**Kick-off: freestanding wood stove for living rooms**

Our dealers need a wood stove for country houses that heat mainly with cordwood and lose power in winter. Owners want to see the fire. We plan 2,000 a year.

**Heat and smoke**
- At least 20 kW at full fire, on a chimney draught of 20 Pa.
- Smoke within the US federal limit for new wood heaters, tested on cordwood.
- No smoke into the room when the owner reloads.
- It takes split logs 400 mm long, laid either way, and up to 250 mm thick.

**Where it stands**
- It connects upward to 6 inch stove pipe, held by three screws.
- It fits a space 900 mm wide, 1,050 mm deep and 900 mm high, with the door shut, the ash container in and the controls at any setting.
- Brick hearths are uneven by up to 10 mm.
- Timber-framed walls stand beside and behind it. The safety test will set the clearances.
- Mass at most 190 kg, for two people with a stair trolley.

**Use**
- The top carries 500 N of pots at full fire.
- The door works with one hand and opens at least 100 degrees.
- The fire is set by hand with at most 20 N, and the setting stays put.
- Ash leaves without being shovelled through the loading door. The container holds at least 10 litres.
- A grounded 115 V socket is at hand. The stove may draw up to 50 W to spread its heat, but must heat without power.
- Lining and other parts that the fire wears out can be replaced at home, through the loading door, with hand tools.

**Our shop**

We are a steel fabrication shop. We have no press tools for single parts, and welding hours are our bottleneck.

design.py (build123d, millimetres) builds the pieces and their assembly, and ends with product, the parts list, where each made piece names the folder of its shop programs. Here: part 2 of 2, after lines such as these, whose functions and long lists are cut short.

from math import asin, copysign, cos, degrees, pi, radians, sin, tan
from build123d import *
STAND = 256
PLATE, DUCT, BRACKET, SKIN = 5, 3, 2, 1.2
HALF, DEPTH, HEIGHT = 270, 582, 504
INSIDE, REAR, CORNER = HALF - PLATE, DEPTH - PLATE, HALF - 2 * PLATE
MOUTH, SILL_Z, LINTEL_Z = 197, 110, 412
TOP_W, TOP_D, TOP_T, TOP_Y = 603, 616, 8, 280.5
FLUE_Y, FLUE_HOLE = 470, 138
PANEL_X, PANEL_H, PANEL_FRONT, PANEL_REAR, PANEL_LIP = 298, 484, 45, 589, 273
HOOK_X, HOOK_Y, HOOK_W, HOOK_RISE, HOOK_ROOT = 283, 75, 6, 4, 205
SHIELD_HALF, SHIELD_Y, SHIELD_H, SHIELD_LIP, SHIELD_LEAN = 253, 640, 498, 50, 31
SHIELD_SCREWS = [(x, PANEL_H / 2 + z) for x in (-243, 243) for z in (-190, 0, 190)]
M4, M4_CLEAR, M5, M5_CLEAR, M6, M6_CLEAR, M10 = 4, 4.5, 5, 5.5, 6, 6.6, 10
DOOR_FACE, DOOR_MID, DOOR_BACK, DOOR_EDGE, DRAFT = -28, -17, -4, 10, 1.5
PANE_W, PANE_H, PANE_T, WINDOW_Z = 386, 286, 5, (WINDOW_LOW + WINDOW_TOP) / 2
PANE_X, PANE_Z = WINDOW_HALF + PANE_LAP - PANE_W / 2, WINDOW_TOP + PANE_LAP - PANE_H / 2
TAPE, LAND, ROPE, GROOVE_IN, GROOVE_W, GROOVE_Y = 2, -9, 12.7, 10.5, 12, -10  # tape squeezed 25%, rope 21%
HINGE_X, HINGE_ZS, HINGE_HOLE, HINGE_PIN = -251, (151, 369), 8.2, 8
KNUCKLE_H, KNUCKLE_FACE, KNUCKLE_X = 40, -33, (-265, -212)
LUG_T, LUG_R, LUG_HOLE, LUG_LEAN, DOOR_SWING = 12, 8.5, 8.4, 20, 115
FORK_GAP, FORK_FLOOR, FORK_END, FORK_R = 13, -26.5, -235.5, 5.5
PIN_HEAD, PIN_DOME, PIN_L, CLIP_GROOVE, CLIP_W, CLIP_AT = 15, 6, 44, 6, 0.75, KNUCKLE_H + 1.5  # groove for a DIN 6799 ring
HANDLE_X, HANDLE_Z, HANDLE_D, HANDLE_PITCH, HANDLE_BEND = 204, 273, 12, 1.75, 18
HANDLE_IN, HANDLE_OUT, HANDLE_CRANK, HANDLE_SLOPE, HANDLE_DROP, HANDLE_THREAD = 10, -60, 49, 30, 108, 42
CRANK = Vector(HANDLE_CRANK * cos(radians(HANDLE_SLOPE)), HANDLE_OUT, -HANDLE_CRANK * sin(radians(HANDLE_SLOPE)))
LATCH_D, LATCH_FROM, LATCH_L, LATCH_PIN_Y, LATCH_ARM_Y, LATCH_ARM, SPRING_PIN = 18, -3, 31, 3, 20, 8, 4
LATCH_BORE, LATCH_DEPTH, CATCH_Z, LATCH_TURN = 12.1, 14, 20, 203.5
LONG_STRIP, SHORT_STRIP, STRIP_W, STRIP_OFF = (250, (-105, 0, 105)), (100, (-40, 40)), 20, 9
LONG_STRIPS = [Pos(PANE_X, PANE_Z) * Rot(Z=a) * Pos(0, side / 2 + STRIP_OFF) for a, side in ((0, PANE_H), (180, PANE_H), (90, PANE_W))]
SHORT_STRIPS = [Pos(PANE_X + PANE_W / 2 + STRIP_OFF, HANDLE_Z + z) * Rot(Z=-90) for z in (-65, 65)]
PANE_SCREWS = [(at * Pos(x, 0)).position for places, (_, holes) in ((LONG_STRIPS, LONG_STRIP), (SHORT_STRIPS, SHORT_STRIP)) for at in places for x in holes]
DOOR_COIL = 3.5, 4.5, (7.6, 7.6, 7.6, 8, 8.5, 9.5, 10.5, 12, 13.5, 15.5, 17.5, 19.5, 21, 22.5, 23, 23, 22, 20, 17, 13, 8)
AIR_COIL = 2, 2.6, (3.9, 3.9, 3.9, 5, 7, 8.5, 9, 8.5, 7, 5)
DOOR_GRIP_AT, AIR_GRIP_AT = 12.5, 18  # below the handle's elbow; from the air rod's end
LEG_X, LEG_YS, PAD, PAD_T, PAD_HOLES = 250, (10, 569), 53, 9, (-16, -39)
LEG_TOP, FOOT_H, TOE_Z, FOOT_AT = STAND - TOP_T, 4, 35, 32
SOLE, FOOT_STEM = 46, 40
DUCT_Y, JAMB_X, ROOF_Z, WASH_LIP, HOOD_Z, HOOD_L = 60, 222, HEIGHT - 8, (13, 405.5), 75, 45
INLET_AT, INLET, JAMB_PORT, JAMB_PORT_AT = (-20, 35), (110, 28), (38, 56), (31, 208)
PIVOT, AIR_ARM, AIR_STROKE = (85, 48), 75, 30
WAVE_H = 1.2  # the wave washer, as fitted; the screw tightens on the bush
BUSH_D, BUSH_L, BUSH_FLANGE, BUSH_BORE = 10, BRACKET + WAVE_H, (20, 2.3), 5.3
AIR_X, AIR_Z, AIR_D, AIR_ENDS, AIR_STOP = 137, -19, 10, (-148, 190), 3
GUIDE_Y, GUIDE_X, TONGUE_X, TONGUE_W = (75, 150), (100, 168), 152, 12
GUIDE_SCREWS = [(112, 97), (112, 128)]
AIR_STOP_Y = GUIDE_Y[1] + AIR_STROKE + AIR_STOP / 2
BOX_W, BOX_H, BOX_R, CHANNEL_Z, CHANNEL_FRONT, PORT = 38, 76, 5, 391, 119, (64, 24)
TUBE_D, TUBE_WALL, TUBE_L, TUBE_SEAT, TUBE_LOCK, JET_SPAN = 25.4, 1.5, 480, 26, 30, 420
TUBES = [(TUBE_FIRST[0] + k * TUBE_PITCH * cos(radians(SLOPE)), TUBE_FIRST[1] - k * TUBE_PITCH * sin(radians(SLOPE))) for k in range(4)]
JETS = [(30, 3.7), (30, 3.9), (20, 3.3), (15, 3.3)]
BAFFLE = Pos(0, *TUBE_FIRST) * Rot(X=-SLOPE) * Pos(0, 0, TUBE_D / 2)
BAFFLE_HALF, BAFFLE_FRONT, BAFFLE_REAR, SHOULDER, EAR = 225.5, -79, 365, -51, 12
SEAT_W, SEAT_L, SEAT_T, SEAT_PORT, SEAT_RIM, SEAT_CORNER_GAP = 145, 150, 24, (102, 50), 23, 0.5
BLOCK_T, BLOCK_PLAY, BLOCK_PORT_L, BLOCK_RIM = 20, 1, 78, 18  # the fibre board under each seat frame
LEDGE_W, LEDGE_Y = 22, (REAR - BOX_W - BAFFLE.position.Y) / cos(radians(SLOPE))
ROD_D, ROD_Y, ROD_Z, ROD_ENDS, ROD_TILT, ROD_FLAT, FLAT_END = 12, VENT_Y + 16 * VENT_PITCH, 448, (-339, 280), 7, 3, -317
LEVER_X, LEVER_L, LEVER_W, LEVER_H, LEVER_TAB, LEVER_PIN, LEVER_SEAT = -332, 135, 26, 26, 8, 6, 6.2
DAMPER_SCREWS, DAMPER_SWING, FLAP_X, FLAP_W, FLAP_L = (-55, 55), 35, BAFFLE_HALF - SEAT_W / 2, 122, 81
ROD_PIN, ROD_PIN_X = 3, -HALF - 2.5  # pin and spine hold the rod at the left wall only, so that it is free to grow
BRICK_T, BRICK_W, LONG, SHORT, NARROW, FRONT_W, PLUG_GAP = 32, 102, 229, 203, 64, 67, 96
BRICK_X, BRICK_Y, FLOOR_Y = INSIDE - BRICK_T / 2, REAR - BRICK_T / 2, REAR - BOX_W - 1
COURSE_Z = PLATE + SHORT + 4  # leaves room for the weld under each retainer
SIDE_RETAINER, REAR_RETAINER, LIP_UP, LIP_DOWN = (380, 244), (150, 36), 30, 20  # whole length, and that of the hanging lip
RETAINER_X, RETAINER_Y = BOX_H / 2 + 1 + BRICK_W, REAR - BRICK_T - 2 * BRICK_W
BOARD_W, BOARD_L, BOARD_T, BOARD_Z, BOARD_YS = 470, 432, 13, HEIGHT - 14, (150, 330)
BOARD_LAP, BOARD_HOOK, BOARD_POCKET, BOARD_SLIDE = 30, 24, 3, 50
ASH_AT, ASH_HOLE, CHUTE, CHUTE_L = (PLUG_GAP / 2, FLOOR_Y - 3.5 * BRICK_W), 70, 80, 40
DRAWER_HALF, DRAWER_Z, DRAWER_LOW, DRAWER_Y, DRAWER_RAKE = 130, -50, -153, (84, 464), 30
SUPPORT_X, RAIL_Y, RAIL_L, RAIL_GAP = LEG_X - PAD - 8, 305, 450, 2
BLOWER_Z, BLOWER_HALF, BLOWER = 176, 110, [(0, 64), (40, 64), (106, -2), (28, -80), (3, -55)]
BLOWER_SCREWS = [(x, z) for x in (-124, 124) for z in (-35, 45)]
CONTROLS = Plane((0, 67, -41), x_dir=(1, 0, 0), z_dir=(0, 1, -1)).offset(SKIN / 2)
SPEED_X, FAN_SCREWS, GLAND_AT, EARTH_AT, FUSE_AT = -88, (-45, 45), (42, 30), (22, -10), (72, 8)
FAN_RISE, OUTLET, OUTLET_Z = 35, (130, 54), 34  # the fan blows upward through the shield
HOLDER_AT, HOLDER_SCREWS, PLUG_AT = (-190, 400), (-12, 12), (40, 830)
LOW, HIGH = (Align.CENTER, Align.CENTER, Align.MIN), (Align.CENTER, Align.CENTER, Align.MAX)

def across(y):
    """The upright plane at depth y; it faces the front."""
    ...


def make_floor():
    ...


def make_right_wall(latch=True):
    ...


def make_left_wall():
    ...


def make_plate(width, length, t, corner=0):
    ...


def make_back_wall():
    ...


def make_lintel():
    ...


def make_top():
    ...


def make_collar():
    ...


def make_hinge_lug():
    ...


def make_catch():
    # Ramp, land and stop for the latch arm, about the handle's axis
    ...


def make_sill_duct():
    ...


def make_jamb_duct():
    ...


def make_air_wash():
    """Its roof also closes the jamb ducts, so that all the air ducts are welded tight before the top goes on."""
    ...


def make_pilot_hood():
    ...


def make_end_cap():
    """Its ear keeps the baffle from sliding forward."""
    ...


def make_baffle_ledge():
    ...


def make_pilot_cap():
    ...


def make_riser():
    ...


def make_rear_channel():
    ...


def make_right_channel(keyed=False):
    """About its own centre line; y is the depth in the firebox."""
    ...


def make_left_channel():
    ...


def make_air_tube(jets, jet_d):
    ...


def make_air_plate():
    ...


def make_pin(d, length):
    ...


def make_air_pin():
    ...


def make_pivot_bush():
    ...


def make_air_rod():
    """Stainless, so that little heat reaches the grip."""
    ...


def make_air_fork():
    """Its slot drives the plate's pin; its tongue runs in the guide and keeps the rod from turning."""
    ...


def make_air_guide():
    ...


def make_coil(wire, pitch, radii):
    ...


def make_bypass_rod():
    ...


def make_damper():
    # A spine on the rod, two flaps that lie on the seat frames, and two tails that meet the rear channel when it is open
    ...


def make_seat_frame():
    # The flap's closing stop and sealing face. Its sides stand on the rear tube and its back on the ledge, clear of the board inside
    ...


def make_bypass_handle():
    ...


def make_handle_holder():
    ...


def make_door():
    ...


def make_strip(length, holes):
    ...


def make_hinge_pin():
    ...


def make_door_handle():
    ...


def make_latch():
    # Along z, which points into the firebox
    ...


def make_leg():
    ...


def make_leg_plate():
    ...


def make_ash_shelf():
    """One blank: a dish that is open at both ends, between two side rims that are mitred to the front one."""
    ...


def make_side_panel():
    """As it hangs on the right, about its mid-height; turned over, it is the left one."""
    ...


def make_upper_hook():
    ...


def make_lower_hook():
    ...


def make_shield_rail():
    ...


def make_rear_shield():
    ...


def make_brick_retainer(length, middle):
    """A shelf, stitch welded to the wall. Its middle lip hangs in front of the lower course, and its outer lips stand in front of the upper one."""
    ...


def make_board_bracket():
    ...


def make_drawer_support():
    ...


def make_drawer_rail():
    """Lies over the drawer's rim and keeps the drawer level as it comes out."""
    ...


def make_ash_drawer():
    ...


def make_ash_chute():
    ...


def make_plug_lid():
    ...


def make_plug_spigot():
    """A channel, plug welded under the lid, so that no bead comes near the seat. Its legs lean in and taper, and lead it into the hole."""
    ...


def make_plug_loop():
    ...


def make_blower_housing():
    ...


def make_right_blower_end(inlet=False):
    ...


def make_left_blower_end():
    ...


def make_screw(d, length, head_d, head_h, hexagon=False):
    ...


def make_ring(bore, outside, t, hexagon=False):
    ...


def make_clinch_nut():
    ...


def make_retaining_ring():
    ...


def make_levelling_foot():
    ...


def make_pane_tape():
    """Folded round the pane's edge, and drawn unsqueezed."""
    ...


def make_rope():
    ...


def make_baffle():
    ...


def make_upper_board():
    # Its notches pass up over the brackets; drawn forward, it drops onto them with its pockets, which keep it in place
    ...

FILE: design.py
def make_bypass_seat():
    # Fibre board that shields the seat frame from the fire and bears no load; its port is longer, to pass the rear tube
    with BuildPart() as seat:
        with BuildSketch():
            Rectangle(SEAT_W - 2 * (DUCT + BLOCK_PLAY), SEAT_L - DUCT - BLOCK_PLAY, align=(Align.CENTER, Align.MIN))
            with Locations((0, BLOCK_RIM)):
                Rectangle(SEAT_PORT[0], BLOCK_PORT_L, align=(Align.CENTER, Align.MIN), mode=Mode.SUBTRACT)
        extrude(amount=BLOCK_T)
        chamfer(seat.faces().sort_by(Axis.Z)[-1].outer_wire().edges(), 1)  # clears the frame's bends
    return seat.part


def make_fan():
    # Scroll, outlet, motor, foot and two terminals, under the housing's control face
    with BuildPart() as fan:
        with Locations((0, 0, -SKIN)):
            Box(124, 24, 14, align=HIGH)
        with Locations((0, -18, -41)):
            Cylinder(34, 124, rotation=(0, 90, 0))
            with Locations(Rot(X=-135 - FAN_RISE)):
                Box(124, 44, 60, align=LOW)
            with Locations((62, 0, 0)):
                Box(42, 44, 44, align=(Align.MIN, Align.CENTER, Align.CENTER))
        with Locations((76, 6, -41), (90, 6, -41)):
            Box(6, 8, 1)
        with Locations(*[(x, 0, 0) for x in FAN_SCREWS]):
            Hole(M4 / 2, 12)
    return fan.part


def make_speed_control():
    with BuildPart() as control:
        with Locations((0, 0, -SKIN)):
            Box(30, 40, 22, align=HIGH)
            Cylinder(5, 8, align=LOW)
        with Locations((0, -10, -26), (0, 10, -26)):
            Box(6, 1, 8)
        Hole(3.05, 12)
    return control.part


def make_speed_knob():
    with BuildPart() as knob:
        Cylinder(14, 14, align=LOW)
        fillet(knob.edges().sort_by(Axis.Z)[-1], 2)
        Cylinder(2.98, 10, align=LOW, mode=Mode.SUBTRACT)
    return knob.part


def make_gland():
    with BuildPart() as gland:
        add(make_screw(16, 8, 19, 3.5, hexagon=True))
        Cylinder(10.5, 25, align=LOW)
        Hole(4)
    return gland.part


def make_fuse_holder():
    with BuildPart() as holder:
        Cylinder(8, 10, align=LOW)
        Cylinder(6, 10, align=HIGH)
        Cylinder(5, 30, align=HIGH)
        with Locations((-3, 0, -30), (3, 0, -30)):
            Box(0.8, 4.8, 6, align=HIGH)
    return holder.part


def make_ring_terminal():
    with BuildPart() as terminal:
        add(make_ring(4.3, 8, 0.8))
        with Locations((0, 3)):
            Box(4, 4, 0.8, align=(Align.CENTER, Align.MIN, Align.MIN))
        with Locations((0, 7)):
            Box(4, 7, 4, align=(Align.CENTER, Align.MIN, Align.MIN))
    return terminal.part


def make_mains_plug():
    # NEMA 5-15 blades and earth pin
    with BuildPart() as plug:
        add(make_plate(26, 34, 22, 5))
        with Locations((-6.35, 25, 14), (6.35, 25, 14)):
            Box(1.5, 16, 6.35)
        with Locations((0, 26, 3)):
            Cylinder(2.4, 19, rotation=(90, 0, 0))
    return plug.part


if __name__ == "__main__":
    body, turned, over = Pos(0, 0, STAND), Rot(Y=180), Rot(X=180)
    sides = (Location(), turned)
    corners = [Pos(x * LEG_X, LEG_YS[y], 0) * Rot(Z=a) for x, y, a in ((-1, 0, 180), (1, 0, -90), (1, 1, 0), (-1, 1, 90))]
    handle_at, rod_at = body * Pos(HANDLE_X, 0, HANDLE_Z), body * Pos(0, ROD_Y, ROD_Z) * Rot(X=ROD_TILT)
    lever_at, pivot_at = rod_at * Pos(LEVER_X, 0, ROD_FLAT), body * Pos(*PIVOT)
    tube_at = [body * Pos(0, y, z) * Rot(X=90 + TUBE_LOCK) for y, z in TUBES]
    seat_at = [body * BAFFLE * Pos(x, BAFFLE_REAR - SEAT_L) for x in (FLAP_X, -FLAP_X)]
    land, pane_at = body * across(LAND).location, body * across((DOOR_MID + LAND) / 2).location * Pos(PANE_X, PANE_Z)
    blower, ash = body * Pos(0, SHIELD_Y + SKIN, BLOWER_Z), body * Pos(*ASH_AT)
    controls, inlet_end = blower * CONTROLS.location, blower * Plane.YZ.offset(-BLOWER_HALF).location
    rearward, forward = Rot(X=-90), Rot(X=90)

    # Each brick: its middle, and how it is turned from lying flat with its length across the stove. All are square-cut
    on_end, on_edge = Rot(Y=90), Rot(X=90)
    floor_z, upper_z, side_y = PLATE + BRICK_T / 2, COURSE_Z + BRACKET + BRICK_W / 2, BRICK_Y - BRICK_T / 2
    bricks = {
        "Wall brick": [((s * (BOX_H / 2 + 1 + (k + 0.5) * BRICK_W), BRICK_Y, PLATE + SHORT / 2), Rot(Z=90) * on_end) for s in (-1, 1) for k in range(2)]
        + [((s * BRICK_X, side_y - (k + 0.5) * BRICK_W, PLATE + SHORT / 2), on_end) for s in (-1, 1) for k in range(4)]
        + [((s * (BOX_H / 2 + 1 + SHORT / 2), BRICK_Y, upper_z), on_edge) for s in (-1, 1)],
        "Narrow brick": [((s * BRICK_X, side_y - 4 * BRICK_W - NARROW / 2, PLATE + SHORT / 2), on_end) for s in (-1, 1)],
        "Front brick": [((s * LONG / 2, FLOOR_Y - 4 * BRICK_W - FRONT_W / 2, floor_z), Rot()) for s in (-1, 1)],
        "Short brick": [(((LONG + PLUG_GAP) / 2, ASH_AT[1], floor_z), Rot())],
        "Long brick": [((s * LONG / 2, FLOOR_Y - (k + 0.5) * BRICK_W, floor_z), Rot()) for k in range(4) for s in (-1, 1)][:-1]
        + [((s * BRICK_X, side_y - (k + 0.5) * LONG, upper_z), Rot(Z=90) * on_edge) for s in (-1, 1) for k in range(2)],
    }

    def laid(name, length, width):
        brick = Part() + Box(length, width, BRICK_T)
        return [body * Pos(at) * turn * brick for at, turn in bricks[name]]

    def copies(piece, places):
        return [at * piece for at in places]

    assembly = Compound(children=[
        body * make_floor(),  # Floor-1
        body * make_left_wall(),  # Left wall-1
        body * make_right_wall(),  # Right wall-1
        body * Pos(0, DEPTH, HEIGHT / 2) * forward * make_back_wall(),  # Back wall-1
        body * across(PLATE).location * make_lintel(),  # Lintel-1
        body * Pos(0, TOP_Y, HEIGHT) * make_top(),  # Top-1
        body * Pos(0, FLUE_Y, HEIGHT + TOP_T) * Rot(Z=30) * make_collar(),  # Collar-1
        *copies(make_hinge_lug(), [body * Pos(HINGE_X, DOOR_MID, z + FORK_GAP / 2 - LUG_T) for z in HINGE_ZS]),  # Hinge lug
        handle_at * Pos(0, 0, CATCH_Z) * make_catch(),  # Catch-1
        body * make_sill_duct(),  # Sill duct-1
        *copies(make_jamb_duct(), [body * Pos(0, 0, (ROOF_Z + PLATE) / 2) * side for side in sides]),  # Jamb duct
        body * make_air_wash(),  # Air wash-1
        body * Pos(0, DUCT_Y, HOOD_Z) * rearward * make_pilot_hood(),  # Pilot hood-1
        body * Pos(0, DUCT_Y + HOOD_L, HOOD_Z) * rearward * make_pilot_cap(),  # Pilot cap-1
        body * Pos(0, REAR - BOX_W / 2, PLATE) * make_riser(),  # Riser-1
        body * Pos(0, REAR - BOX_W / 2, CHANNEL_Z) * make_rear_channel(),  # Rear channel-1
        body * Pos(BOX_W / 2 - INSIDE, 0, CHANNEL_Z) * make_left_channel(),  # Left channel-1
        body * Pos(INSIDE - BOX_W / 2, 0, CHANNEL_Z) * make_right_channel(),  # Right channel-1
        *copies(make_end_cap(), [body * Pos(0, CHANNEL_FRONT - DUCT / 2, CHANNEL_Z) * Rot(Z=a) * Pos(INSIDE - BOX_W / 2, 0) * forward for a in (180, 0)]),  # End cap
        body * BAFFLE * Pos(0, LEDGE_Y - LEDGE_W / 2, -PLATE) * make_baffle_ledge(),  # Baffle ledge-1
        tube_at[0] * make_air_tube(*JETS[0]),  # Front tube-1
        tube_at[1] * make_air_tube(*JETS[1]),  # Second tube-1
        tube_at[2] * make_air_tube(*JETS[2]),  # Third tube-1
        tube_at[3] * make_air_tube(*JETS[3]),  # Rear tube-1
        body * BAFFLE * make_baffle(),  # Baffle-1
        body * Pos(0, TOP_Y, BOARD_Z - BOARD_POCKET) * make_upper_board(),  # Upper board-1
        *copies(make_board_bracket(), [body * Pos(0, y, BOARD_Z) * Rot(Z=a) * Pos(BOARD_W / 2, 0) for y in BOARD_YS for a in (0, 180)]),  # Board bracket
        *copies(make_bypass_seat(), seat_at),  # Bypass seat

        *copies(make_seat_frame(), seat_at),  # Seat frame
        rod_at * make_bypass_rod(),  # Bypass rod-1
        rod_at * Pos(ROD_PIN_X, 0, -10) * make_pin(ROD_PIN, 20),  # Rod pin-1
        rod_at * make_damper(),  # Damper-1
        *copies(make_ring(6.4, 11, 0.7), [rod_at * Pos(x, 0, ROD_D / 2 + DUCT) for x in DAMPER_SCREWS]),  # Damper washer
        *copies(make_screw(6, 12, 10, 4, hexagon=True), [rod_at * Pos(x, 0, ROD_D / 2 + DUCT + 0.7) for x in DAMPER_SCREWS]),  # Damper screw
        lever_at * make_bypass_handle(),  # Bypass handle-1
        lever_at * Pos(0, 0, LEVER_TAB) * make_screw(LEVER_PIN, 20, 10.5, 3.6),  # Handle pin-1
        pivot_at * make_air_plate(),  # Air plate-1

        pivot_at * Pos(AIR_ARM, 0, AIR_Z - 0.5) * make_air_pin(),  # Air pin-1
        pivot_at * Pos(0, 0, -BUSH_L) * make_pivot_bush(),  # Pivot bush-1
        pivot_at * Pos(0, 0, -BUSH_L) * make_ring(10.5, 20, WAVE_H),  # Wave washer-1
        pivot_at * Pos(0, 0, -BUSH_L - BUSH_FLANGE[1]) * over * make_screw(5, 10, 8, 3.5, hexagon=True),  # Pivot screw-1
        body * Pos(AIR_X, 0, AIR_Z) * make_air_rod(),  # Air rod-1
        body * Pos(0, 0, AIR_Z + AIR_D / 2) * make_air_fork(),  # Air fork-1
        body * Pos(AIR_X, AIR_STOP_Y, AIR_Z - 8) * make_pin(AIR_STOP, 16),  # Stop pin-1
        body * Pos(AIR_X, AIR_ENDS[0] + AIR_GRIP_AT, AIR_Z) * forward * make_coil(*AIR_COIL),  # Air grip-1
        body * make_air_guide(),  # Air guide-1
        *copies(make_ring(5.3, 10, 1), [body * Pos(*at, -BRACKET) * over for at in GUIDE_SCREWS]),  # Guide washer
        *copies(make_screw(5, 8, 8, 3.5, hexagon=True), [body * Pos(*at, -BRACKET - 1) * over for at in GUIDE_SCREWS]),  # Guide screw
        body * make_door(),  # Door-1
        pane_at * Pos(0, 0, -PANE_T / 2) * make_plate(PANE_W, PANE_H, PANE_T),  # Pane-1
        pane_at * make_pane_tape(),  # Pane tape-1
        body * across(GROOVE_Y + ROPE / 2).location * make_rope(),  # Rope gasket-1
        *copies(make_strip(*LONG_STRIP), [land * at for at in LONG_STRIPS]),  # Long strip
        *copies(make_strip(*SHORT_STRIP), [land * at for at in SHORT_STRIPS]),  # Short strip
        *copies(make_screw(4, 8, 8, 3.1), [land * Pos(at) * Pos(0, 0, -SKIN) * over for at in PANE_SCREWS]),  # Pane screw
        *copies(make_hinge_pin(), [body * Pos(HINGE_X, DOOR_MID, z + KNUCKLE_H / 2) for z in HINGE_ZS]),  # Hinge pin
        *copies(make_retaining_ring(), [body * Pos(HINGE_X, DOOR_MID, z + KNUCKLE_H / 2 - CLIP_AT - 0.72) * Rot(Z=180) for z in HINGE_ZS]),  # Retaining ring
        handle_at * make_door_handle(),  # Door handle-1
        handle_at * Pos(CRANK) * Pos(0, 0, -DOOR_GRIP_AT) * over * make_coil(*DOOR_COIL),  # Door grip-1
        handle_at * rearward * make_latch(),  # Latch-1
        handle_at * Pos(0, LATCH_ARM_Y, -LATCH_D / 2) * make_pin(LATCH_ARM, 45),  # Latch arm-1
        handle_at * Pos(-LATCH_D / 2, LATCH_PIN_Y) * Rot(Y=90) * make_pin(SPRING_PIN, LATCH_D),  # Spring pin-1
        *copies(make_leg(), corners),  # Leg
        *copies(make_leg_plate(), [at * Pos(0, 0, LEG_TOP) for at in corners]),  # Leg plate
        *copies(make_screw(6, 16, 10, 4, hexagon=True), [at * Pos(d, d, LEG_TOP - PAD_T) * over for at in corners for d in PAD_HOLES]),  # Leg screw
        *copies(make_levelling_foot(), [at * Pos(FOOT_AT, FOOT_AT) for at in corners]),  # Levelling foot
        body * make_ash_shelf(),  # Ash shelf-1
        *copies(make_side_panel(), [body * Pos(0, 0, PANEL_H / 2) * side for side in sides]),  # Side panel
        *copies(make_upper_hook(), [body * Pos(0, HOOK_Y, PANEL_H - SKIN) * Rot(Z=a) * forward for a in (0, 180)]),  # Upper hook
        *copies(make_lower_hook(), [body * Pos(0, HOOK_Y, 0) * Rot(Z=a) * forward for a in (0, 180)]),  # Lower hook
        *copies(make_shield_rail(), [body * Pos(0, 0, PANEL_H / 2) * side for side in sides]),  # Shield rail
        body * Pos(0, SHIELD_Y) * make_rear_shield(),  # Rear shield-1
        body * Pos(HOLDER_AT[0], SHIELD_Y + SKIN, HOLDER_AT[1]) * make_handle_holder(),  # Handle holder-1
        *copies(make_screw(4.2, 9.5, 8, 3.5), [body * Pos(x, SHIELD_Y + 2 * SKIN, z) * rearward for x, z in SHIELD_SCREWS]
                + [body * Pos(HOLDER_AT[0] + x, SHIELD_Y + SKIN + BRACKET, HOLDER_AT[1]) * rearward for x in HOLDER_SCREWS]),  # Sheet screw
        *copies(make_clinch_nut(), [blower * Pos(x, -SKIN, z) * forward for x, z in BLOWER_SCREWS]),  # Clinch nut
        *copies(make_screw(4, 8, 8, 3.1), [blower * Pos(x, SKIN + 0.5, z) * rearward for x, z in BLOWER_SCREWS]),  # Blower screw
        *laid("Wall brick", SHORT, BRICK_W),  # Wall brick
        *laid("Narrow brick", SHORT, NARROW),  # Narrow brick
        *laid("Front brick", LONG, FRONT_W),  # Front brick
        *laid("Short brick", LONG - PLUG_GAP, BRICK_W),  # Short brick
        *laid("Long brick", LONG, BRICK_W),  # Long brick
        *copies(make_brick_retainer(*SIDE_RETAINER), [body * Pos(s * INSIDE, RETAINER_Y, COURSE_Z) * Rot(Z=s * 90) for s in (-1, 1)]),  # Side retainer
        *copies(make_brick_retainer(*REAR_RETAINER), [body * Pos(s * RETAINER_X, REAR, COURSE_Z) * Rot(Z=180) for s in (-1, 1)]),  # Rear retainer
        body * make_drawer_support(),  # Drawer support-1
        *copies(make_drawer_rail(), [body * Pos(0, RAIL_Y) * Rot(Z=a) for a in (0, 180)]),  # Drawer rail
        body * make_ash_drawer(),  # Ash drawer-1
        ash * over * make_ash_chute(),  # Ash chute-1
        ash * Pos(0, 0, PLATE) * make_plug_lid(),  # Plug lid-1
        ash * Pos(0, 0, PLATE) * make_plug_spigot(),  # Plug spigot-1
        ash * Pos(0, 0, 2 * PLATE) * make_plug_loop(),  # Plug loop-1
        blower * make_blower_housing(),  # Blower housing-1
        blower * make_left_blower_end(),  # Left blower end-1
        blower * make_right_blower_end(),  # Right blower end-1
        controls * make_fan(),  # Fan-1
        *copies(make_screw(4, 8, 8, 3.1), [controls * Pos(x, 0, 0.5) for x in FAN_SCREWS]),  # Fan screw
        controls * Pos(SPEED_X, 0) * make_speed_control(),  # Speed control-1
        controls * Pos(SPEED_X, 0, -12) * make_pin(6, 30),  # Speed shaft-1
        controls * Pos(SPEED_X, 0, 8) * make_speed_knob(),  # Speed knob-1
        controls * Pos(SPEED_X, 0) * make_ring(10, 16, 5, hexagon=True),  # Control nut-1
        inlet_end * Pos(*GLAND_AT, -SKIN) * over * make_gland(),  # Cable gland-1
        inlet_end * Pos(GLAND_AT) * make_ring(16, 22, 5, hexagon=True),  # Gland nut-1
        inlet_end * Pos(*EARTH_AT, -SKIN) * over * make_screw(4, 12, 8, 3.1),  # Earth stud-1
        *copies(make_ring(4.3, 8, 0.5), [inlet_end * Pos(*EARTH_AT, z) for z in (0, 4.5)] + [controls * Pos(x, 0) for x in FAN_SCREWS]
                + [blower * Pos(x, SKIN, z) * rearward for x, z in BLOWER_SCREWS]),  # Toothed washer
        *copies(make_ring(4, 7, 3.2, hexagon=True), [inlet_end * Pos(*EARTH_AT, z) for z in (0.5, 5)]),  # Earth nut
        inlet_end * Pos(*EARTH_AT, 3.7) * make_ring_terminal(),  # Earth terminal-1
        inlet_end * Pos(*FUSE_AT, -SKIN) * over * make_fuse_holder(),  # Fuse holder-1
        inlet_end * Pos(FUSE_AT) * make_ring(12, 18, 6, hexagon=True),  # Fuse nut-1
        Pos(PLUG_AT) * make_mains_plug(),  # Mains plug-1
    ])

    def all_of(*pieces):
        return [f"{name}-{k + 1}" for name, count in pieces for k in range(count)]

    def point(place, *local):
        return list((place * Pos(local or (0, 0, 0))).position)

    def way(place, *local):
        return list(Vector(point(place, *local)) - place.position)

    def made(material, finish, names):
        return {name: {"folder": name.lower().replace(" ", "_"), "material": material, "finish": finish} for name in names.split(", ")}

    def joined(how, host, *guests):
        return [[guest, host, how] for guest in guests]

    def put(names, direction, travel):
        return {"put": [names] if isinstance(names, str) else names, "from": list(direction), "travel": travel}

    def through_door(name, x, *first):
        return {"put": [name], "path": [*first, [copysign(60, x) - x - sum(move[0] for move in first), 0, 0], [0, -DEPTH - 150, 0]]}

    def lay(name, *numbers):
        """Bricks come in through the door. The lower course slides along the wall, behind the retainers' lips; the upper one drops in behind them."""
        steps = []
        for n in numbers:
            x, y, z = bricks[name][n - 1][0]
            inward, lift = [-copysign(80, x), 0, 0], [0, 0, SILL_Z]
            if z == floor_z:
                first = [[0, 50, 0]] * (name == "Front brick") + [lift]
            elif z == upper_z:
                first = [[0, 0, LIP_UP + 1]] + [[0, -100, 0]] * (y == BRICK_Y)
            elif y == BRICK_Y:
                first = [[copysign(INSIDE - BRICK_W / 2 - 2, x) - x, 0, 0], [0, -60, 0], inward, lift]
            else:
                first = [[0, DUCT_Y + BRICK_W / 2 + 5 - y, 0]] * (name == "Wall brick") + [inward, lift]
            steps.append(through_door(f"{name}-{n}", x, *first))
        return steps

    UP, DOWN, LEFT, RIGHT, FRONT, BACK = (0, 0, 1), (0, 0, -1), (-1, 0, 0), (1, 0, 0), (0, -1, 0), (0, 1, 0)
    paint, tubes = "#3b3c3f paint", ["Front tube-1", "Second tube-1", "Third tube-1", "Rear tube-1"]
    walls, channels, seats, frames = ["Left wall-1", "Right wall-1"], ["Left channel-1", "Right channel-1"], all_of(("Bypass seat", 2)), all_of(("Seat frame", 2))
    door_parts = ["Door-1", "Pane-1", "Pane tape-1", "Rope gasket-1", *all_of(("Long strip", 3), ("Short strip", 2), ("Pane screw", 13), ("Hinge pin", 2), ("Retaining ring", 2))]
    cord_in, cord_end = point(inlet_end, *GLAND_AT, -28), point(inlet_end, *GLAND_AT, 12)

    fuse_tabs = [point(inlet_end, FUSE_AT[0] + y, FUSE_AT[1], 34) for y in (-3, 3)]

    def past_fan(z):
        return [(point(blower, x, 12, z), RIGHT) for x in (-66, 62)]

    def core(colour, *route):
        return {"d": 2.5, "finish": f"{colour} PVC", "through": [["stove", *at] for at in route]}

    product = {
        "name": "Wood stove",
        "yearly": 2000,
        "pieces": {
            **made("mild steel S235", paint, "Floor, Left wall, Right wall, Back wall, Lintel, Top, Collar, Hinge lug, Catch, Sill duct, Jamb duct, Air wash, Pilot hood, Pilot cap, Riser, "
                   "Rear channel, Left channel, Right channel, End cap, Baffle ledge, Board bracket, Air pin, Air guide, Leg plate, Upper hook, Lower hook, "
                   "Ash chute, Plug lid, Plug spigot, Plug loop"),
            **made("steel DC01", paint, "Air plate, Ash shelf, Side panel, Shield rail, Rear shield, Handle holder, Drawer support, Drawer rail, Ash drawer, Blower housing, Left blower end, Right blower end, Long strip, Short strip"),
            **made("cast iron", paint, "Door, Leg, Bypass handle"),
            **made("stainless steel 304", "stainless steel", "Front tube, Second tube, Third tube, Rear tube, Seat frame, Bypass rod, Damper, Air rod, Air fork, Side retainer, Rear retainer"),
            **made("steel C45", "blackened steel", "Latch"),
            **made("free-cutting steel 11SMnPb30", "blackened steel", "Pivot bush"),
            **made("spring steel", "chrome", "Door grip, Air grip"),
            "Door handle": {**made("mild steel S235", "nickel", "Door handle")["Door handle"],
                            "threads": [{"male": True, "d": HANDLE_D, "pitch": HANDLE_PITCH, "from": [0, HANDLE_IN, 0], "to": [0, HANDLE_IN - HANDLE_THREAD, 0]}]},
            **{name: {"bought": f"pumice firebrick {length} x {width} x {BRICK_T}", "material": "refractory ceramic", "finish": "#d8c7a0 ceramic", "grams": round(length * width * BRICK_T * 0.0014)}
               for name, length, width in (("Wall brick", SHORT, BRICK_W), ("Narrow brick", SHORT, NARROW), ("Front brick", LONG, FRONT_W), ("Short brick", LONG - PLUG_GAP, BRICK_W), ("Long brick", LONG, BRICK_W))},
            # The fibre boards come cut to shape
            "Bypass seat": {"bought": "ceramic fibre board 137 x 146 x 20, 1260 C", "material": "refractory ceramic", "finish": "#e8e4da ceramic", "grams": 80},
            "Baffle": {"bought": "ceramic fibre board 451 x 444 x 32, 1260 C", "material": "refractory ceramic", "finish": "#e8e4da ceramic", "grams": 1700},
            "Upper board": {"bought": "ceramic fibre board 470 x 432 x 13, 1260 C", "material": "refractory ceramic", "finish": "#e8e4da ceramic", "grams": 850},
            "Pane": {"bought": "glass ceramic pane 386 x 286 x 5", "material": "glass", "finish": "clear", "grams": 1400},
            "Pane tape": {"bought": "woven glass-fibre stove tape 25 x 2", "material": "glass-fibre fabric", "finish": "black fabric", "grams": 35},
            "Rope gasket": {"bought": "braided glass-fibre stove rope 12.7", "material": "glass-fibre fabric", "finish": "dark grey fabric", "grams": 110},
            "Levelling foot": {"bought": "levelling foot M10 x 40", "material": "steel", "finish": "zinc steel", "grams": 47,
                               "threads": [{"male": True, "d": 10, "pitch": 1.5, "from": [0, 0, FOOT_H], "to": [0, 0, FOOT_H + FOOT_STEM]}]},
            "Hinge pin": {"bought": "dome-head clevis pin 8 x 44 with ring groove", "material": "steel", "finish": "blackened steel", "grams": 21},
            "Handle pin": {"bought": "ISO 8746 round-head grooved pin 6 x 20, heat-treated", "material": "alloy steel 42CrMo4", "finish": "blackened steel", "grams": 5},
            "Latch arm": {"bought": "ISO 8745 half-length grooved pin 8 x 45", "material": "steel", "finish": "blackened steel", "grams": 18},
            "Rod pin": {"bought": "ISO 8740 grooved pin 3 x 20", "material": "stainless steel 304", "finish": "stainless steel", "grams": 1},
            "Spring pin": {"bought": "ISO 8752 spring pin 4 x 18", "material": "spring steel", "finish": "blackened steel", "grams": 1},
            "Wave washer": {"bought": "wave washer 10.5 x 20 x 0.3, three waves, 1.6 free, 110 N at 1.2", "material": "stainless spring steel 301", "finish": "stainless steel", "grams": 0.5},
            "Stop pin": {"bought": "ISO 8752 spring pin 3 x 16", "material": "spring steel", "finish": "blackened steel", "grams": 0.5},
            "Fan": {"bought": "cross-flow fan 115 V 39 W 100 CFM, thermally protected", "material": "aluminium", "finish": "aluminium", "grams": 900,
                    "threads": [{"male": False, "d": 4, "pitch": 0.7, "from": [x, 0, -SKIN], "to": [x, 0, -12]} for x in FAN_SCREWS]},
            "Speed control": {"bought": "fan speed control 115 V 2.5 A with off switch", "material": "bakelite", "finish": "black plastic", "grams": 40,
                              "threads": [{"male": True, "d": 10, "pitch": 0.75, "from": [0, 0, -SKIN], "to": [0, 0, 8 - SKIN]}]},
            "Speed shaft": {"bought": "fan speed control 115 V 2.5 A with off switch", "material": "brass", "finish": "brass", "grams": 5},
            "Speed knob": {"bought": "push-on knob 28 for a 6 mm knurled shaft", "material": "PA6", "finish": "black plastic", "grams": 10},
            "Mains plug": {"bought": "NEMA 5-15 mains plug on 18-3 SJT cord, 105 C", "material": "PVC", "finish": "black plastic", "grams": 40},
            **{name: {"bought": size} for name, size in {
                "Pivot screw": "ISO4017 M5x10", "Guide screw": "ISO4017 M5x8", "Guide washer": "ISO7089 M5", "Clinch nut": "CLINCH M4", "Blower screw": "ISO7045 M4x8",
                "Pane screw": "ISO7045 M4x8", "Retaining ring": "DIN6799 6", "Leg screw": "ISO4017 M6x16", "Sheet screw": "TAPPING 4.2x9.5",
                "Control nut": "ISO4035 M10x0.75", "Fuse nut": "ISO4035 M12x1", "Cable gland": "GLAND M16", "Fan screw": "ISO7045 M4x8", "Earth stud": "ISO7045 M4x12", "Earth nut": "ISO4032 M4"}.items()},
            "Damper screw": {"bought": "ISO4017 M6x12", "material": "stainless steel 304", "finish": "stainless steel"},
            "Damper washer": {"bought": "DIN 6797 toothed lock washer M6", "material": "stainless steel 304", "finish": "stainless steel", "grams": 0.3},
            "Fuse holder": {"bought": "panel fuse holder M12 x 1 with 5 x 20 fuse T1A 250 V", "material": "bakelite", "finish": "black plastic", "grams": 10,
                            "threads": [{"male": True, "d": 12, "pitch": 1, "from": [0, 0, 0], "to": [0, 0, -10]}]},
            "Earth terminal": {"bought": "crimp ring terminal M4", "material": "copper", "finish": "tin", "grams": 0.6},
            "Toothed washer": {"bought": "DIN 6797 toothed lock washer M4", "material": "spring steel", "finish": "zinc steel", "grams": 0.1},
            "Gland nut": {"bought": "cable gland lock nut M16 x 1.5", "material": "brass", "finish": "nickel", "grams": 5,
                          "threads": [{"male": False, "d": 16, "pitch": 1.5, "from": [0, 0, 0], "to": [0, 0, 5]}]},
        },
        "bodies": {  # the hinge pins are free in both door and lugs, and the feet screw out to level the stove; both are fixed here
            "stove": ["Floor-1"],
            "door": door_parts,
            "handle": ["Door handle-1", "Door grip-1", "Latch-1", "Latch arm-1", "Spring pin-1"],
            "damper": ["Bypass rod-1", "Rod pin-1", "Damper-1", *all_of(("Damper screw", 2), ("Damper washer", 2))],
            "counterweight": ["Bypass handle-1", "Handle pin-1"],
            "air rod": ["Air rod-1", "Air fork-1", "Air grip-1", "Stop pin-1"],
            "air plate": ["Air plate-1", "Air pin-1"],
            "drawer": ["Ash drawer-1"],
            "knob": ["Speed shaft-1", "Speed knob-1"],
        },

        "joins": [  # all welds are MIG, ground flush where the rope crosses them; the lugs are welded on a pin jig, and the top from outside; the rope is bedded in stove silicone; pressed pins are grooved or sprung
            *joined("weld", "Floor-1", *walls, "Back wall-1", "Sill duct-1", "Riser-1", "Ash shelf-1", "Ash chute-1", "Drawer support-1", *all_of(("Jamb duct", 2), ("Leg plate", 4), ("Lower hook", 2))),
            *joined("weld", "Left wall-1", "Back wall-1", "Lintel-1", "Jamb duct-2", "Left channel-1", "Upper hook-2", "Side retainer-1", "Hinge lug-1", "Hinge lug-2"),
            *joined("weld", "Right wall-1", "Back wall-1", "Lintel-1", "Jamb duct-1", "Right channel-1", "Upper hook-1", "Side retainer-2", "Catch-1"),
            *joined("weld", "Top-1", *walls, "Back wall-1", "Lintel-1", "Collar-1", *all_of(("Board bracket", 4))),
            *joined("weld", "Back wall-1", *all_of(("Shield rail", 2), ("Rear retainer", 2))),
            *joined("weld", "Drawer support-1", *all_of(("Drawer rail", 2))),
            *joined("weld", "Air wash-1", *walls, "Lintel-1", "Jamb duct-1", "Jamb duct-2"),
            *joined("weld", "Sill duct-1", "Jamb duct-1", "Jamb duct-2"),
            *joined("weld", "Pilot hood-1", "Sill duct-1", "Pilot cap-1"),
            *joined("weld", "Rear channel-1", *channels, "Riser-1", "Baffle ledge-1"),
            ["End cap-1", "Left channel-1", "weld"], ["End cap-2", "Right channel-1", "weld"],
            *joined("weld", "Plug lid-1", "Plug spigot-1", "Plug loop-1"),
            *joined("weld", "Blower housing-1", "Left blower end-1", "Right blower end-1"),
            ["Air pin-1", "Air plate-1", "weld"], ["Air fork-1", "Air rod-1", "weld"], ["Rope gasket-1", "Door-1", "glue"],
            *joined("press", "Air rod-1", "Air grip-1", "Stop pin-1"),
            *joined("press", "Door handle-1", "Door grip-1", "Spring pin-1"),
            *joined("press", "Latch-1", "Latch arm-1", "Spring pin-1"),
            *joined("press", "Rear shield-1", *all_of(("Clinch nut", 4))),  # with the toothed washers under the blower's screws, they earth the shield
            ["Handle pin-1", "Bypass handle-1", "press"], ["Rod pin-1", "Bypass rod-1", "press"], ["Speed knob-1", "Speed shaft-1", "press"],
            *[[f"Retaining ring-{k}", f"Hinge pin-{k}", "snap"] for k in (1, 2)],
            *[["Baffle-1", under, "rests"] for under in (*tubes, "Baffle ledge-1")],

            *[[frame, under, "rests"] for frame in frames for under in ("Rear tube-1", "Baffle ledge-1")],  # each shuts its fibre board in, against tube, ledge and baffle
            *[["Upper board-1", bracket, "rests"] for bracket in all_of(("Board bracket", 4))],
            ["Plug lid-1", "Floor-1", "rests"],  # a loose lid, lifted out by its loop to dump the ash
            *joined("rests", "Floor-1", *all_of(("Wall brick", 12), ("Narrow brick", 2), ("Front brick", 2), ("Short brick", 1), ("Long brick", 7))),
            *[[f"Wall brick-{13 + k}", f"Rear retainer-{k + 1}", "rests"] for k in (0, 1)],
            *[[f"Long brick-{8 + k}", f"Side retainer-{k // 2 + 1}", "rests"] for k in range(4)],
        ],
        "joints": [
            {"name": "door", "type": "hinge", "on": "stove", "moves": "door", "at": point(body, HINGE_X, DOOR_MID, WINDOW_Z), "axis": DOWN, "range": [0, DOOR_SWING], "after": {"latch": 90}},
            {"name": "latch", "type": "screw", "on": "door", "moves": "handle", "at": point(handle_at), "axis": FRONT, "pitch": HANDLE_PITCH, "range": [0, LATCH_TURN]},  # with the door open it turns on, to set the seal
            {"name": "bypass", "type": "hinge", "on": "stove", "moves": "damper", "at": point(rod_at), "axis": LEFT, "range": [0, DAMPER_SWING], "after": {"counterweight": 180}},
            {"name": "counterweight", "type": "hinge", "on": "damper", "moves": "counterweight", "at": point(lever_at), "axis": way(lever_at, *DOWN), "range": [-9, 191], "lifts_off": True},
            {"name": "air", "type": "slide", "on": "stove", "moves": "air rod", "at": point(body, AIR_X, GUIDE_Y[0], AIR_Z), "axis": FRONT, "range": [0, AIR_STROKE]},
            {"name": "air plate", "type": "hinge", "on": "stove", "moves": "air plate", "at": point(pivot_at), "axis": DOWN, "range": [0, degrees(asin(AIR_STROKE / AIR_ARM))],
             "holds_by": ["Wave washer-1", "Air plate-1"]},
            {"name": "drawer", "type": "slide", "on": "stove", "moves": "drawer", "at": point(body, 0, DEPTH / 2, DRAWER_Z), "axis": FRONT, "range": [0, 470], "comes_out": True},
            {"name": "fan speed", "type": "hinge", "on": "stove", "moves": "knob", "at": point(controls, SPEED_X, 0, 0), "axis": way(controls, *DOWN), "range": [0, 270]},
        ],
        "loops": [{"type": "slot", "between": ["air rod", "air plate"], "at": point(pivot_at, AIR_ARM, 0, AIR_Z + 4), "axis": UP, "along": RIGHT}],
        "stops": [
            {"joint": "door", "at": DOOR_SWING, "between": ["Door-1", "Hinge lug-1"]},
            {"joint": "latch", "at": 0, "between": ["Latch arm-1", "Catch-1"]},
            {"joint": "latch", "at": LATCH_TURN, "between": ["Latch arm-1", "Jamb duct-1"]},
            {"joint": "bypass", "at": 0, "between": ["Damper-1", "Seat frame-1"]},
            {"joint": "bypass", "at": DAMPER_SWING, "between": ["Damper-1", "Rear channel-1"]},
            *[{"joint": "counterweight", "at": end, "between": ["Bypass handle-1", "Side panel-2"]} for end in (-9, 191)],
            {"joint": "air", "at": 0, "between": ["Air fork-1", "Air guide-1"]},
            {"joint": "air", "at": AIR_STROKE, "between": ["Stop pin-1", "Air guide-1"]},
            {"joint": "drawer", "at": 0, "between": ["Ash drawer-1", "Drawer support-1"]},
        ],
        "cables": [  # live runs through fuse, speed control and fan, by fully insulated push-on terminals; the 2.4 m cord is drawn short
            {"d": 8, "finish": "black rubber", "through": [["stove", point(Pos(PLUG_AT), 0, -17, 11), FRONT], ["stove", [-60, 720, 120], UP], ["stove", point(inlet_end, GLAND_AT[0] - 5, -40, -62), UP], ["stove", cord_in, RIGHT], ["stove", cord_end, RIGHT]]},
            core("black", (cord_end, RIGHT), (fuse_tabs[0], DOWN)),
            core("black", (fuse_tabs[1], DOWN), (point(controls, SPEED_X, -10, -30), way(controls, *UP))),
            core("black", (point(controls, SPEED_X, 10, -30), way(controls, *DOWN)), *past_fan(-36), (point(controls, 76, 10, -41), way(controls, *FRONT))),
            core("white", (cord_end, RIGHT), *past_fan(-42), (point(controls, 90, 10, -41), way(controls, *FRONT))),
            core("green", (cord_end, RIGHT), (point(inlet_end, EARTH_AT[0], EARTH_AT[1] + 14, 5.7), DOWN)),
        ],
        "order": [
            {"put": ["Floor-1"]},
            put("Left wall-1", LEFT, 100), put("Right wall-1", RIGHT, 100), put("Back wall-1", BACK, 30),
            put(all_of(("Jamb duct", 2)), UP, HEIGHT), put("Sill duct-1", UP, HEIGHT), put("Pilot hood-1", UP, HEIGHT), put("Pilot cap-1", UP, HEIGHT),
            put("Catch-1", UP, HEIGHT), put("Lintel-1", FRONT, 30), put("Air wash-1", UP, 120), put(["Riser-1", *all_of(("Side retainer", 2), ("Rear retainer", 2))], UP, HEIGHT),
            put([*all_of(("Hinge lug", 2)), "Ash shelf-1"], FRONT, 40), put(all_of(("Shield rail", 2)), BACK, 40),
            put("Upper hook-1", RIGHT, 30), put("Upper hook-2", LEFT, 30),
            put([*all_of(("Leg plate", 4), ("Lower hook", 2)), "Ash chute-1"], DOWN, 50),
            {"group": "runners", "steps": [{"put": ["Drawer support-1"]}, put(all_of(("Drawer rail", 2)), UP, 50)]}, put("@runners", DOWN, 60),
            # Upper board, damper, rod, baffle, seats and tubes really go in after welding and painting, tilted through the door opening; here before the top
            {"group": "manifold", "steps": [
                {"put": ["Left channel-1"]}, put("End cap-1", FRONT, 20),
                *[{**put(tube, RIGHT, 30), "turn": {"at": point(at), "axis": RIGHT, "angle": -TUBE_LOCK}} for tube, at in zip(tubes, tube_at)],
                put("Right channel-1", RIGHT, 30), put("End cap-2", FRONT, 20), put("Rear channel-1", BACK, 50), put("Baffle ledge-1", DOWN, 60)]},
            put("@manifold", UP, 170), *[{"put": [board], "path": [way(BAFFLE, 0, 0, 130)]} for board in ("Baffle-1", *seats, *frames)],
            {"group": "bypass rod", "steps": [{"put": ["Bypass rod-1"]}, put("Rod pin-1", way(rod_at, *UP), 20)]}, put("@bypass rod", LEFT, 620),
            put("Damper-1", UP, 90), *[put(all_of((name, 2)), way(rod_at, *UP), 70) for name in ("Damper washer", "Damper screw")],
            {"group": "top", "steps": [{"put": ["Top-1"]}, put("Collar-1", UP, 20), put(all_of(("Board bracket", 4)), DOWN, 20),
                                       {"put": ["Upper board-1"], "path": [[0, 0, BOARD_POCKET + 0.5], [0, BOARD_SLIDE, 0], [0, 0, -30]]}]},
            put("@top", UP, 40),
            put(all_of(("Leg", 4)), DOWN, 70), put(all_of(("Leg screw", 8)), DOWN, 20), put(all_of(("Levelling foot", 4)), DOWN, 45),
            {"group": "air plate", "steps": [{"put": ["Air plate-1"]}, put("Air pin-1", DOWN, 10)]},
            put("@air plate", FRONT, 220), put("Wave washer-1", DOWN, 30), put("Pivot bush-1", DOWN, 30), put("Pivot screw-1", DOWN, 30),
            {"group": "air rod", "steps": [{"put": ["Air rod-1"]}, put("Air fork-1", UP, 10), put("Air grip-1", FRONT, 30), put("Air guide-1", BACK, 120), put("Stop pin-1", DOWN, 20)]},
            {"put": ["@air rod"], "path": [[0, 0, -12], [0, -15, 0], [-13, 0, 0], [0, -400, 0]]},
            put(all_of(("Guide washer", 2)), DOWN, 60), put(all_of(("Guide screw", 2)), DOWN, 60),
            *lay("Wall brick", *range(1, 13)), *lay("Narrow brick", 1, 2), *lay("Front brick", 1, 2), *lay("Short brick", 1), *lay("Long brick", *range(1, 8)),
            *lay("Wall brick", 13, 14), *lay("Long brick", *range(8, 12)),
            {"group": "plug", "steps": [{"put": ["Plug lid-1"]}, put("Plug spigot-1", DOWN, 10), put("Plug loop-1", UP, 10)]},
            through_door("@plug", ASH_AT[0], [0, 0, 150]),
            {"group": "door", "steps": [
                {"put": ["Door-1"]},
                {"group": "pane", "steps": [{"put": ["Pane-1"]}, {"put": ["Pane tape-1"], "in_place": "wound"}]}, put("@pane", BACK, 30),  # the tape is folded and stuck on
                put(all_of(("Long strip", 3), ("Short strip", 2)), BACK, 20), put(all_of(("Pane screw", 13)), BACK, 20), put("Rope gasket-1", BACK, 20),
                put("Door handle-1", FRONT, 50), put("Door grip-1", DOWN, HANDLE_DROP), put("Latch-1", BACK, 20), put("Spring pin-1", LEFT, 30), put("Latch arm-1", UP, 50)]},
            # The door is really hung open; here it is slid in behind the catch
            {"put": ["@door"], "turn": {"at": point(handle_at, 0, LATCH_ARM_Y, 0), "axis": UP, "angle": 4}, "path": [[-32, 0, 0], [0, -150, 0]]},
            put(all_of(("Hinge pin", 2)), UP, 55), put(all_of(("Retaining ring", 2)), LEFT, 20),
            {"group": "shield", "steps": [{"put": ["Rear shield-1"]}, put(all_of(("Clinch nut", 4)), FRONT, 10)]}, put("@shield", BACK, 50),
            {"put": ["Side panel-1"], "path": [[0, 0, HOOK_RISE + 0.3], [80, 0, 0]]}, {"put": ["Side panel-2"], "path": [[0, 0, HOOK_RISE + 0.3], [-110, 0, 0]]},
            put("Handle holder-1", BACK, 20),
            {"group": "blower", "steps": [
                {"put": ["Blower housing-1"]}, put("Left blower end-1", LEFT, 20), put("Right blower end-1", RIGHT, 20),
                {"put": ["Speed control-1", "Speed shaft-1"], "path": [way(controls, 0, 0, -25), [0, -90, 0]]}, put("Control nut-1", way(controls, *UP), 30), put("Speed knob-1", way(controls, *UP), 20),
                put("Cable gland-1", LEFT, 20), put("Gland nut-1", RIGHT, 20), put("Fuse holder-1", LEFT, 45), put("Fuse nut-1", RIGHT, 40), put("Earth stud-1", LEFT, 20),
                *[put(name, RIGHT, 20) for name in ("Toothed washer-1", "Earth nut-1", "Earth terminal-1", "Toothed washer-2", "Earth nut-2")],
                put("Fan-1", FRONT, 110), put(["Toothed washer-3", "Toothed washer-4"], way(controls, *UP), 20), put(all_of(("Fan screw", 2)), way(controls, *UP), 20)]},
            put("@blower", BACK, 30), put(all_of(("Toothed washer", 8))[4:], BACK, 20), put(all_of(("Blower screw", 4), ("Sheet screw", 8)), BACK, 20), put("Mains plug-1", BACK, 30),
            put("Ash drawer-1", FRONT, 700),
            {"group": "counterweight", "steps": [{"put": ["Bypass handle-1"]}, put("Handle pin-1", way(lever_at, *UP), 20)]},
            put("@counterweight", way(lever_at, *UP), 25),
        ],
        "show": [
            {"move": {"air": AIR_STROKE, "counterweight": 180}, "seconds": 1}, {"move": {"bypass": DAMPER_SWING, "latch": 90, "fan speed": 180}, "seconds": 0.7},
            {"move": {"door": 105, "drawer": 250}, "seconds": 1.5}, {"move": {"door": 0, "drawer": 0}, "seconds": 1.3},
            {"move": {"bypass": 0, "latch": 0}, "seconds": 0.7}, {"move": {"air": 0, "counterweight": 0}, "seconds": 1},
        ],
        "carries": [{"on": ["Top-1"], "newtons": 500}],
        "spec": {
            "size": [654, None, 806], "grams": 164000, "volts": 115, "watts": 39,
            "hot": {"Baffle-1": 800, "Bypass seat-1": 800, "Bypass seat-2": 800, "Top-1": 350},
            "work": [{"drive": "air", "by": "hand", "out": "air plate", "travel": 23}],
            "flows": [
                {"of": "air", "bar": 0.0002, "in": point(body, *INLET_AT, 2), "out": point(body, 0, FLUE_Y, HEIGHT + 30), "open": {"air": AIR_STROKE}, "bore": 6},
                {"of": "air", "bar": 0.0002, "in": point(body, 0, REAR - BOX_W / 2, 2), "out": point(body, 0, FLUE_Y, HEIGHT + 30), "bore": 3}],
        },
    }
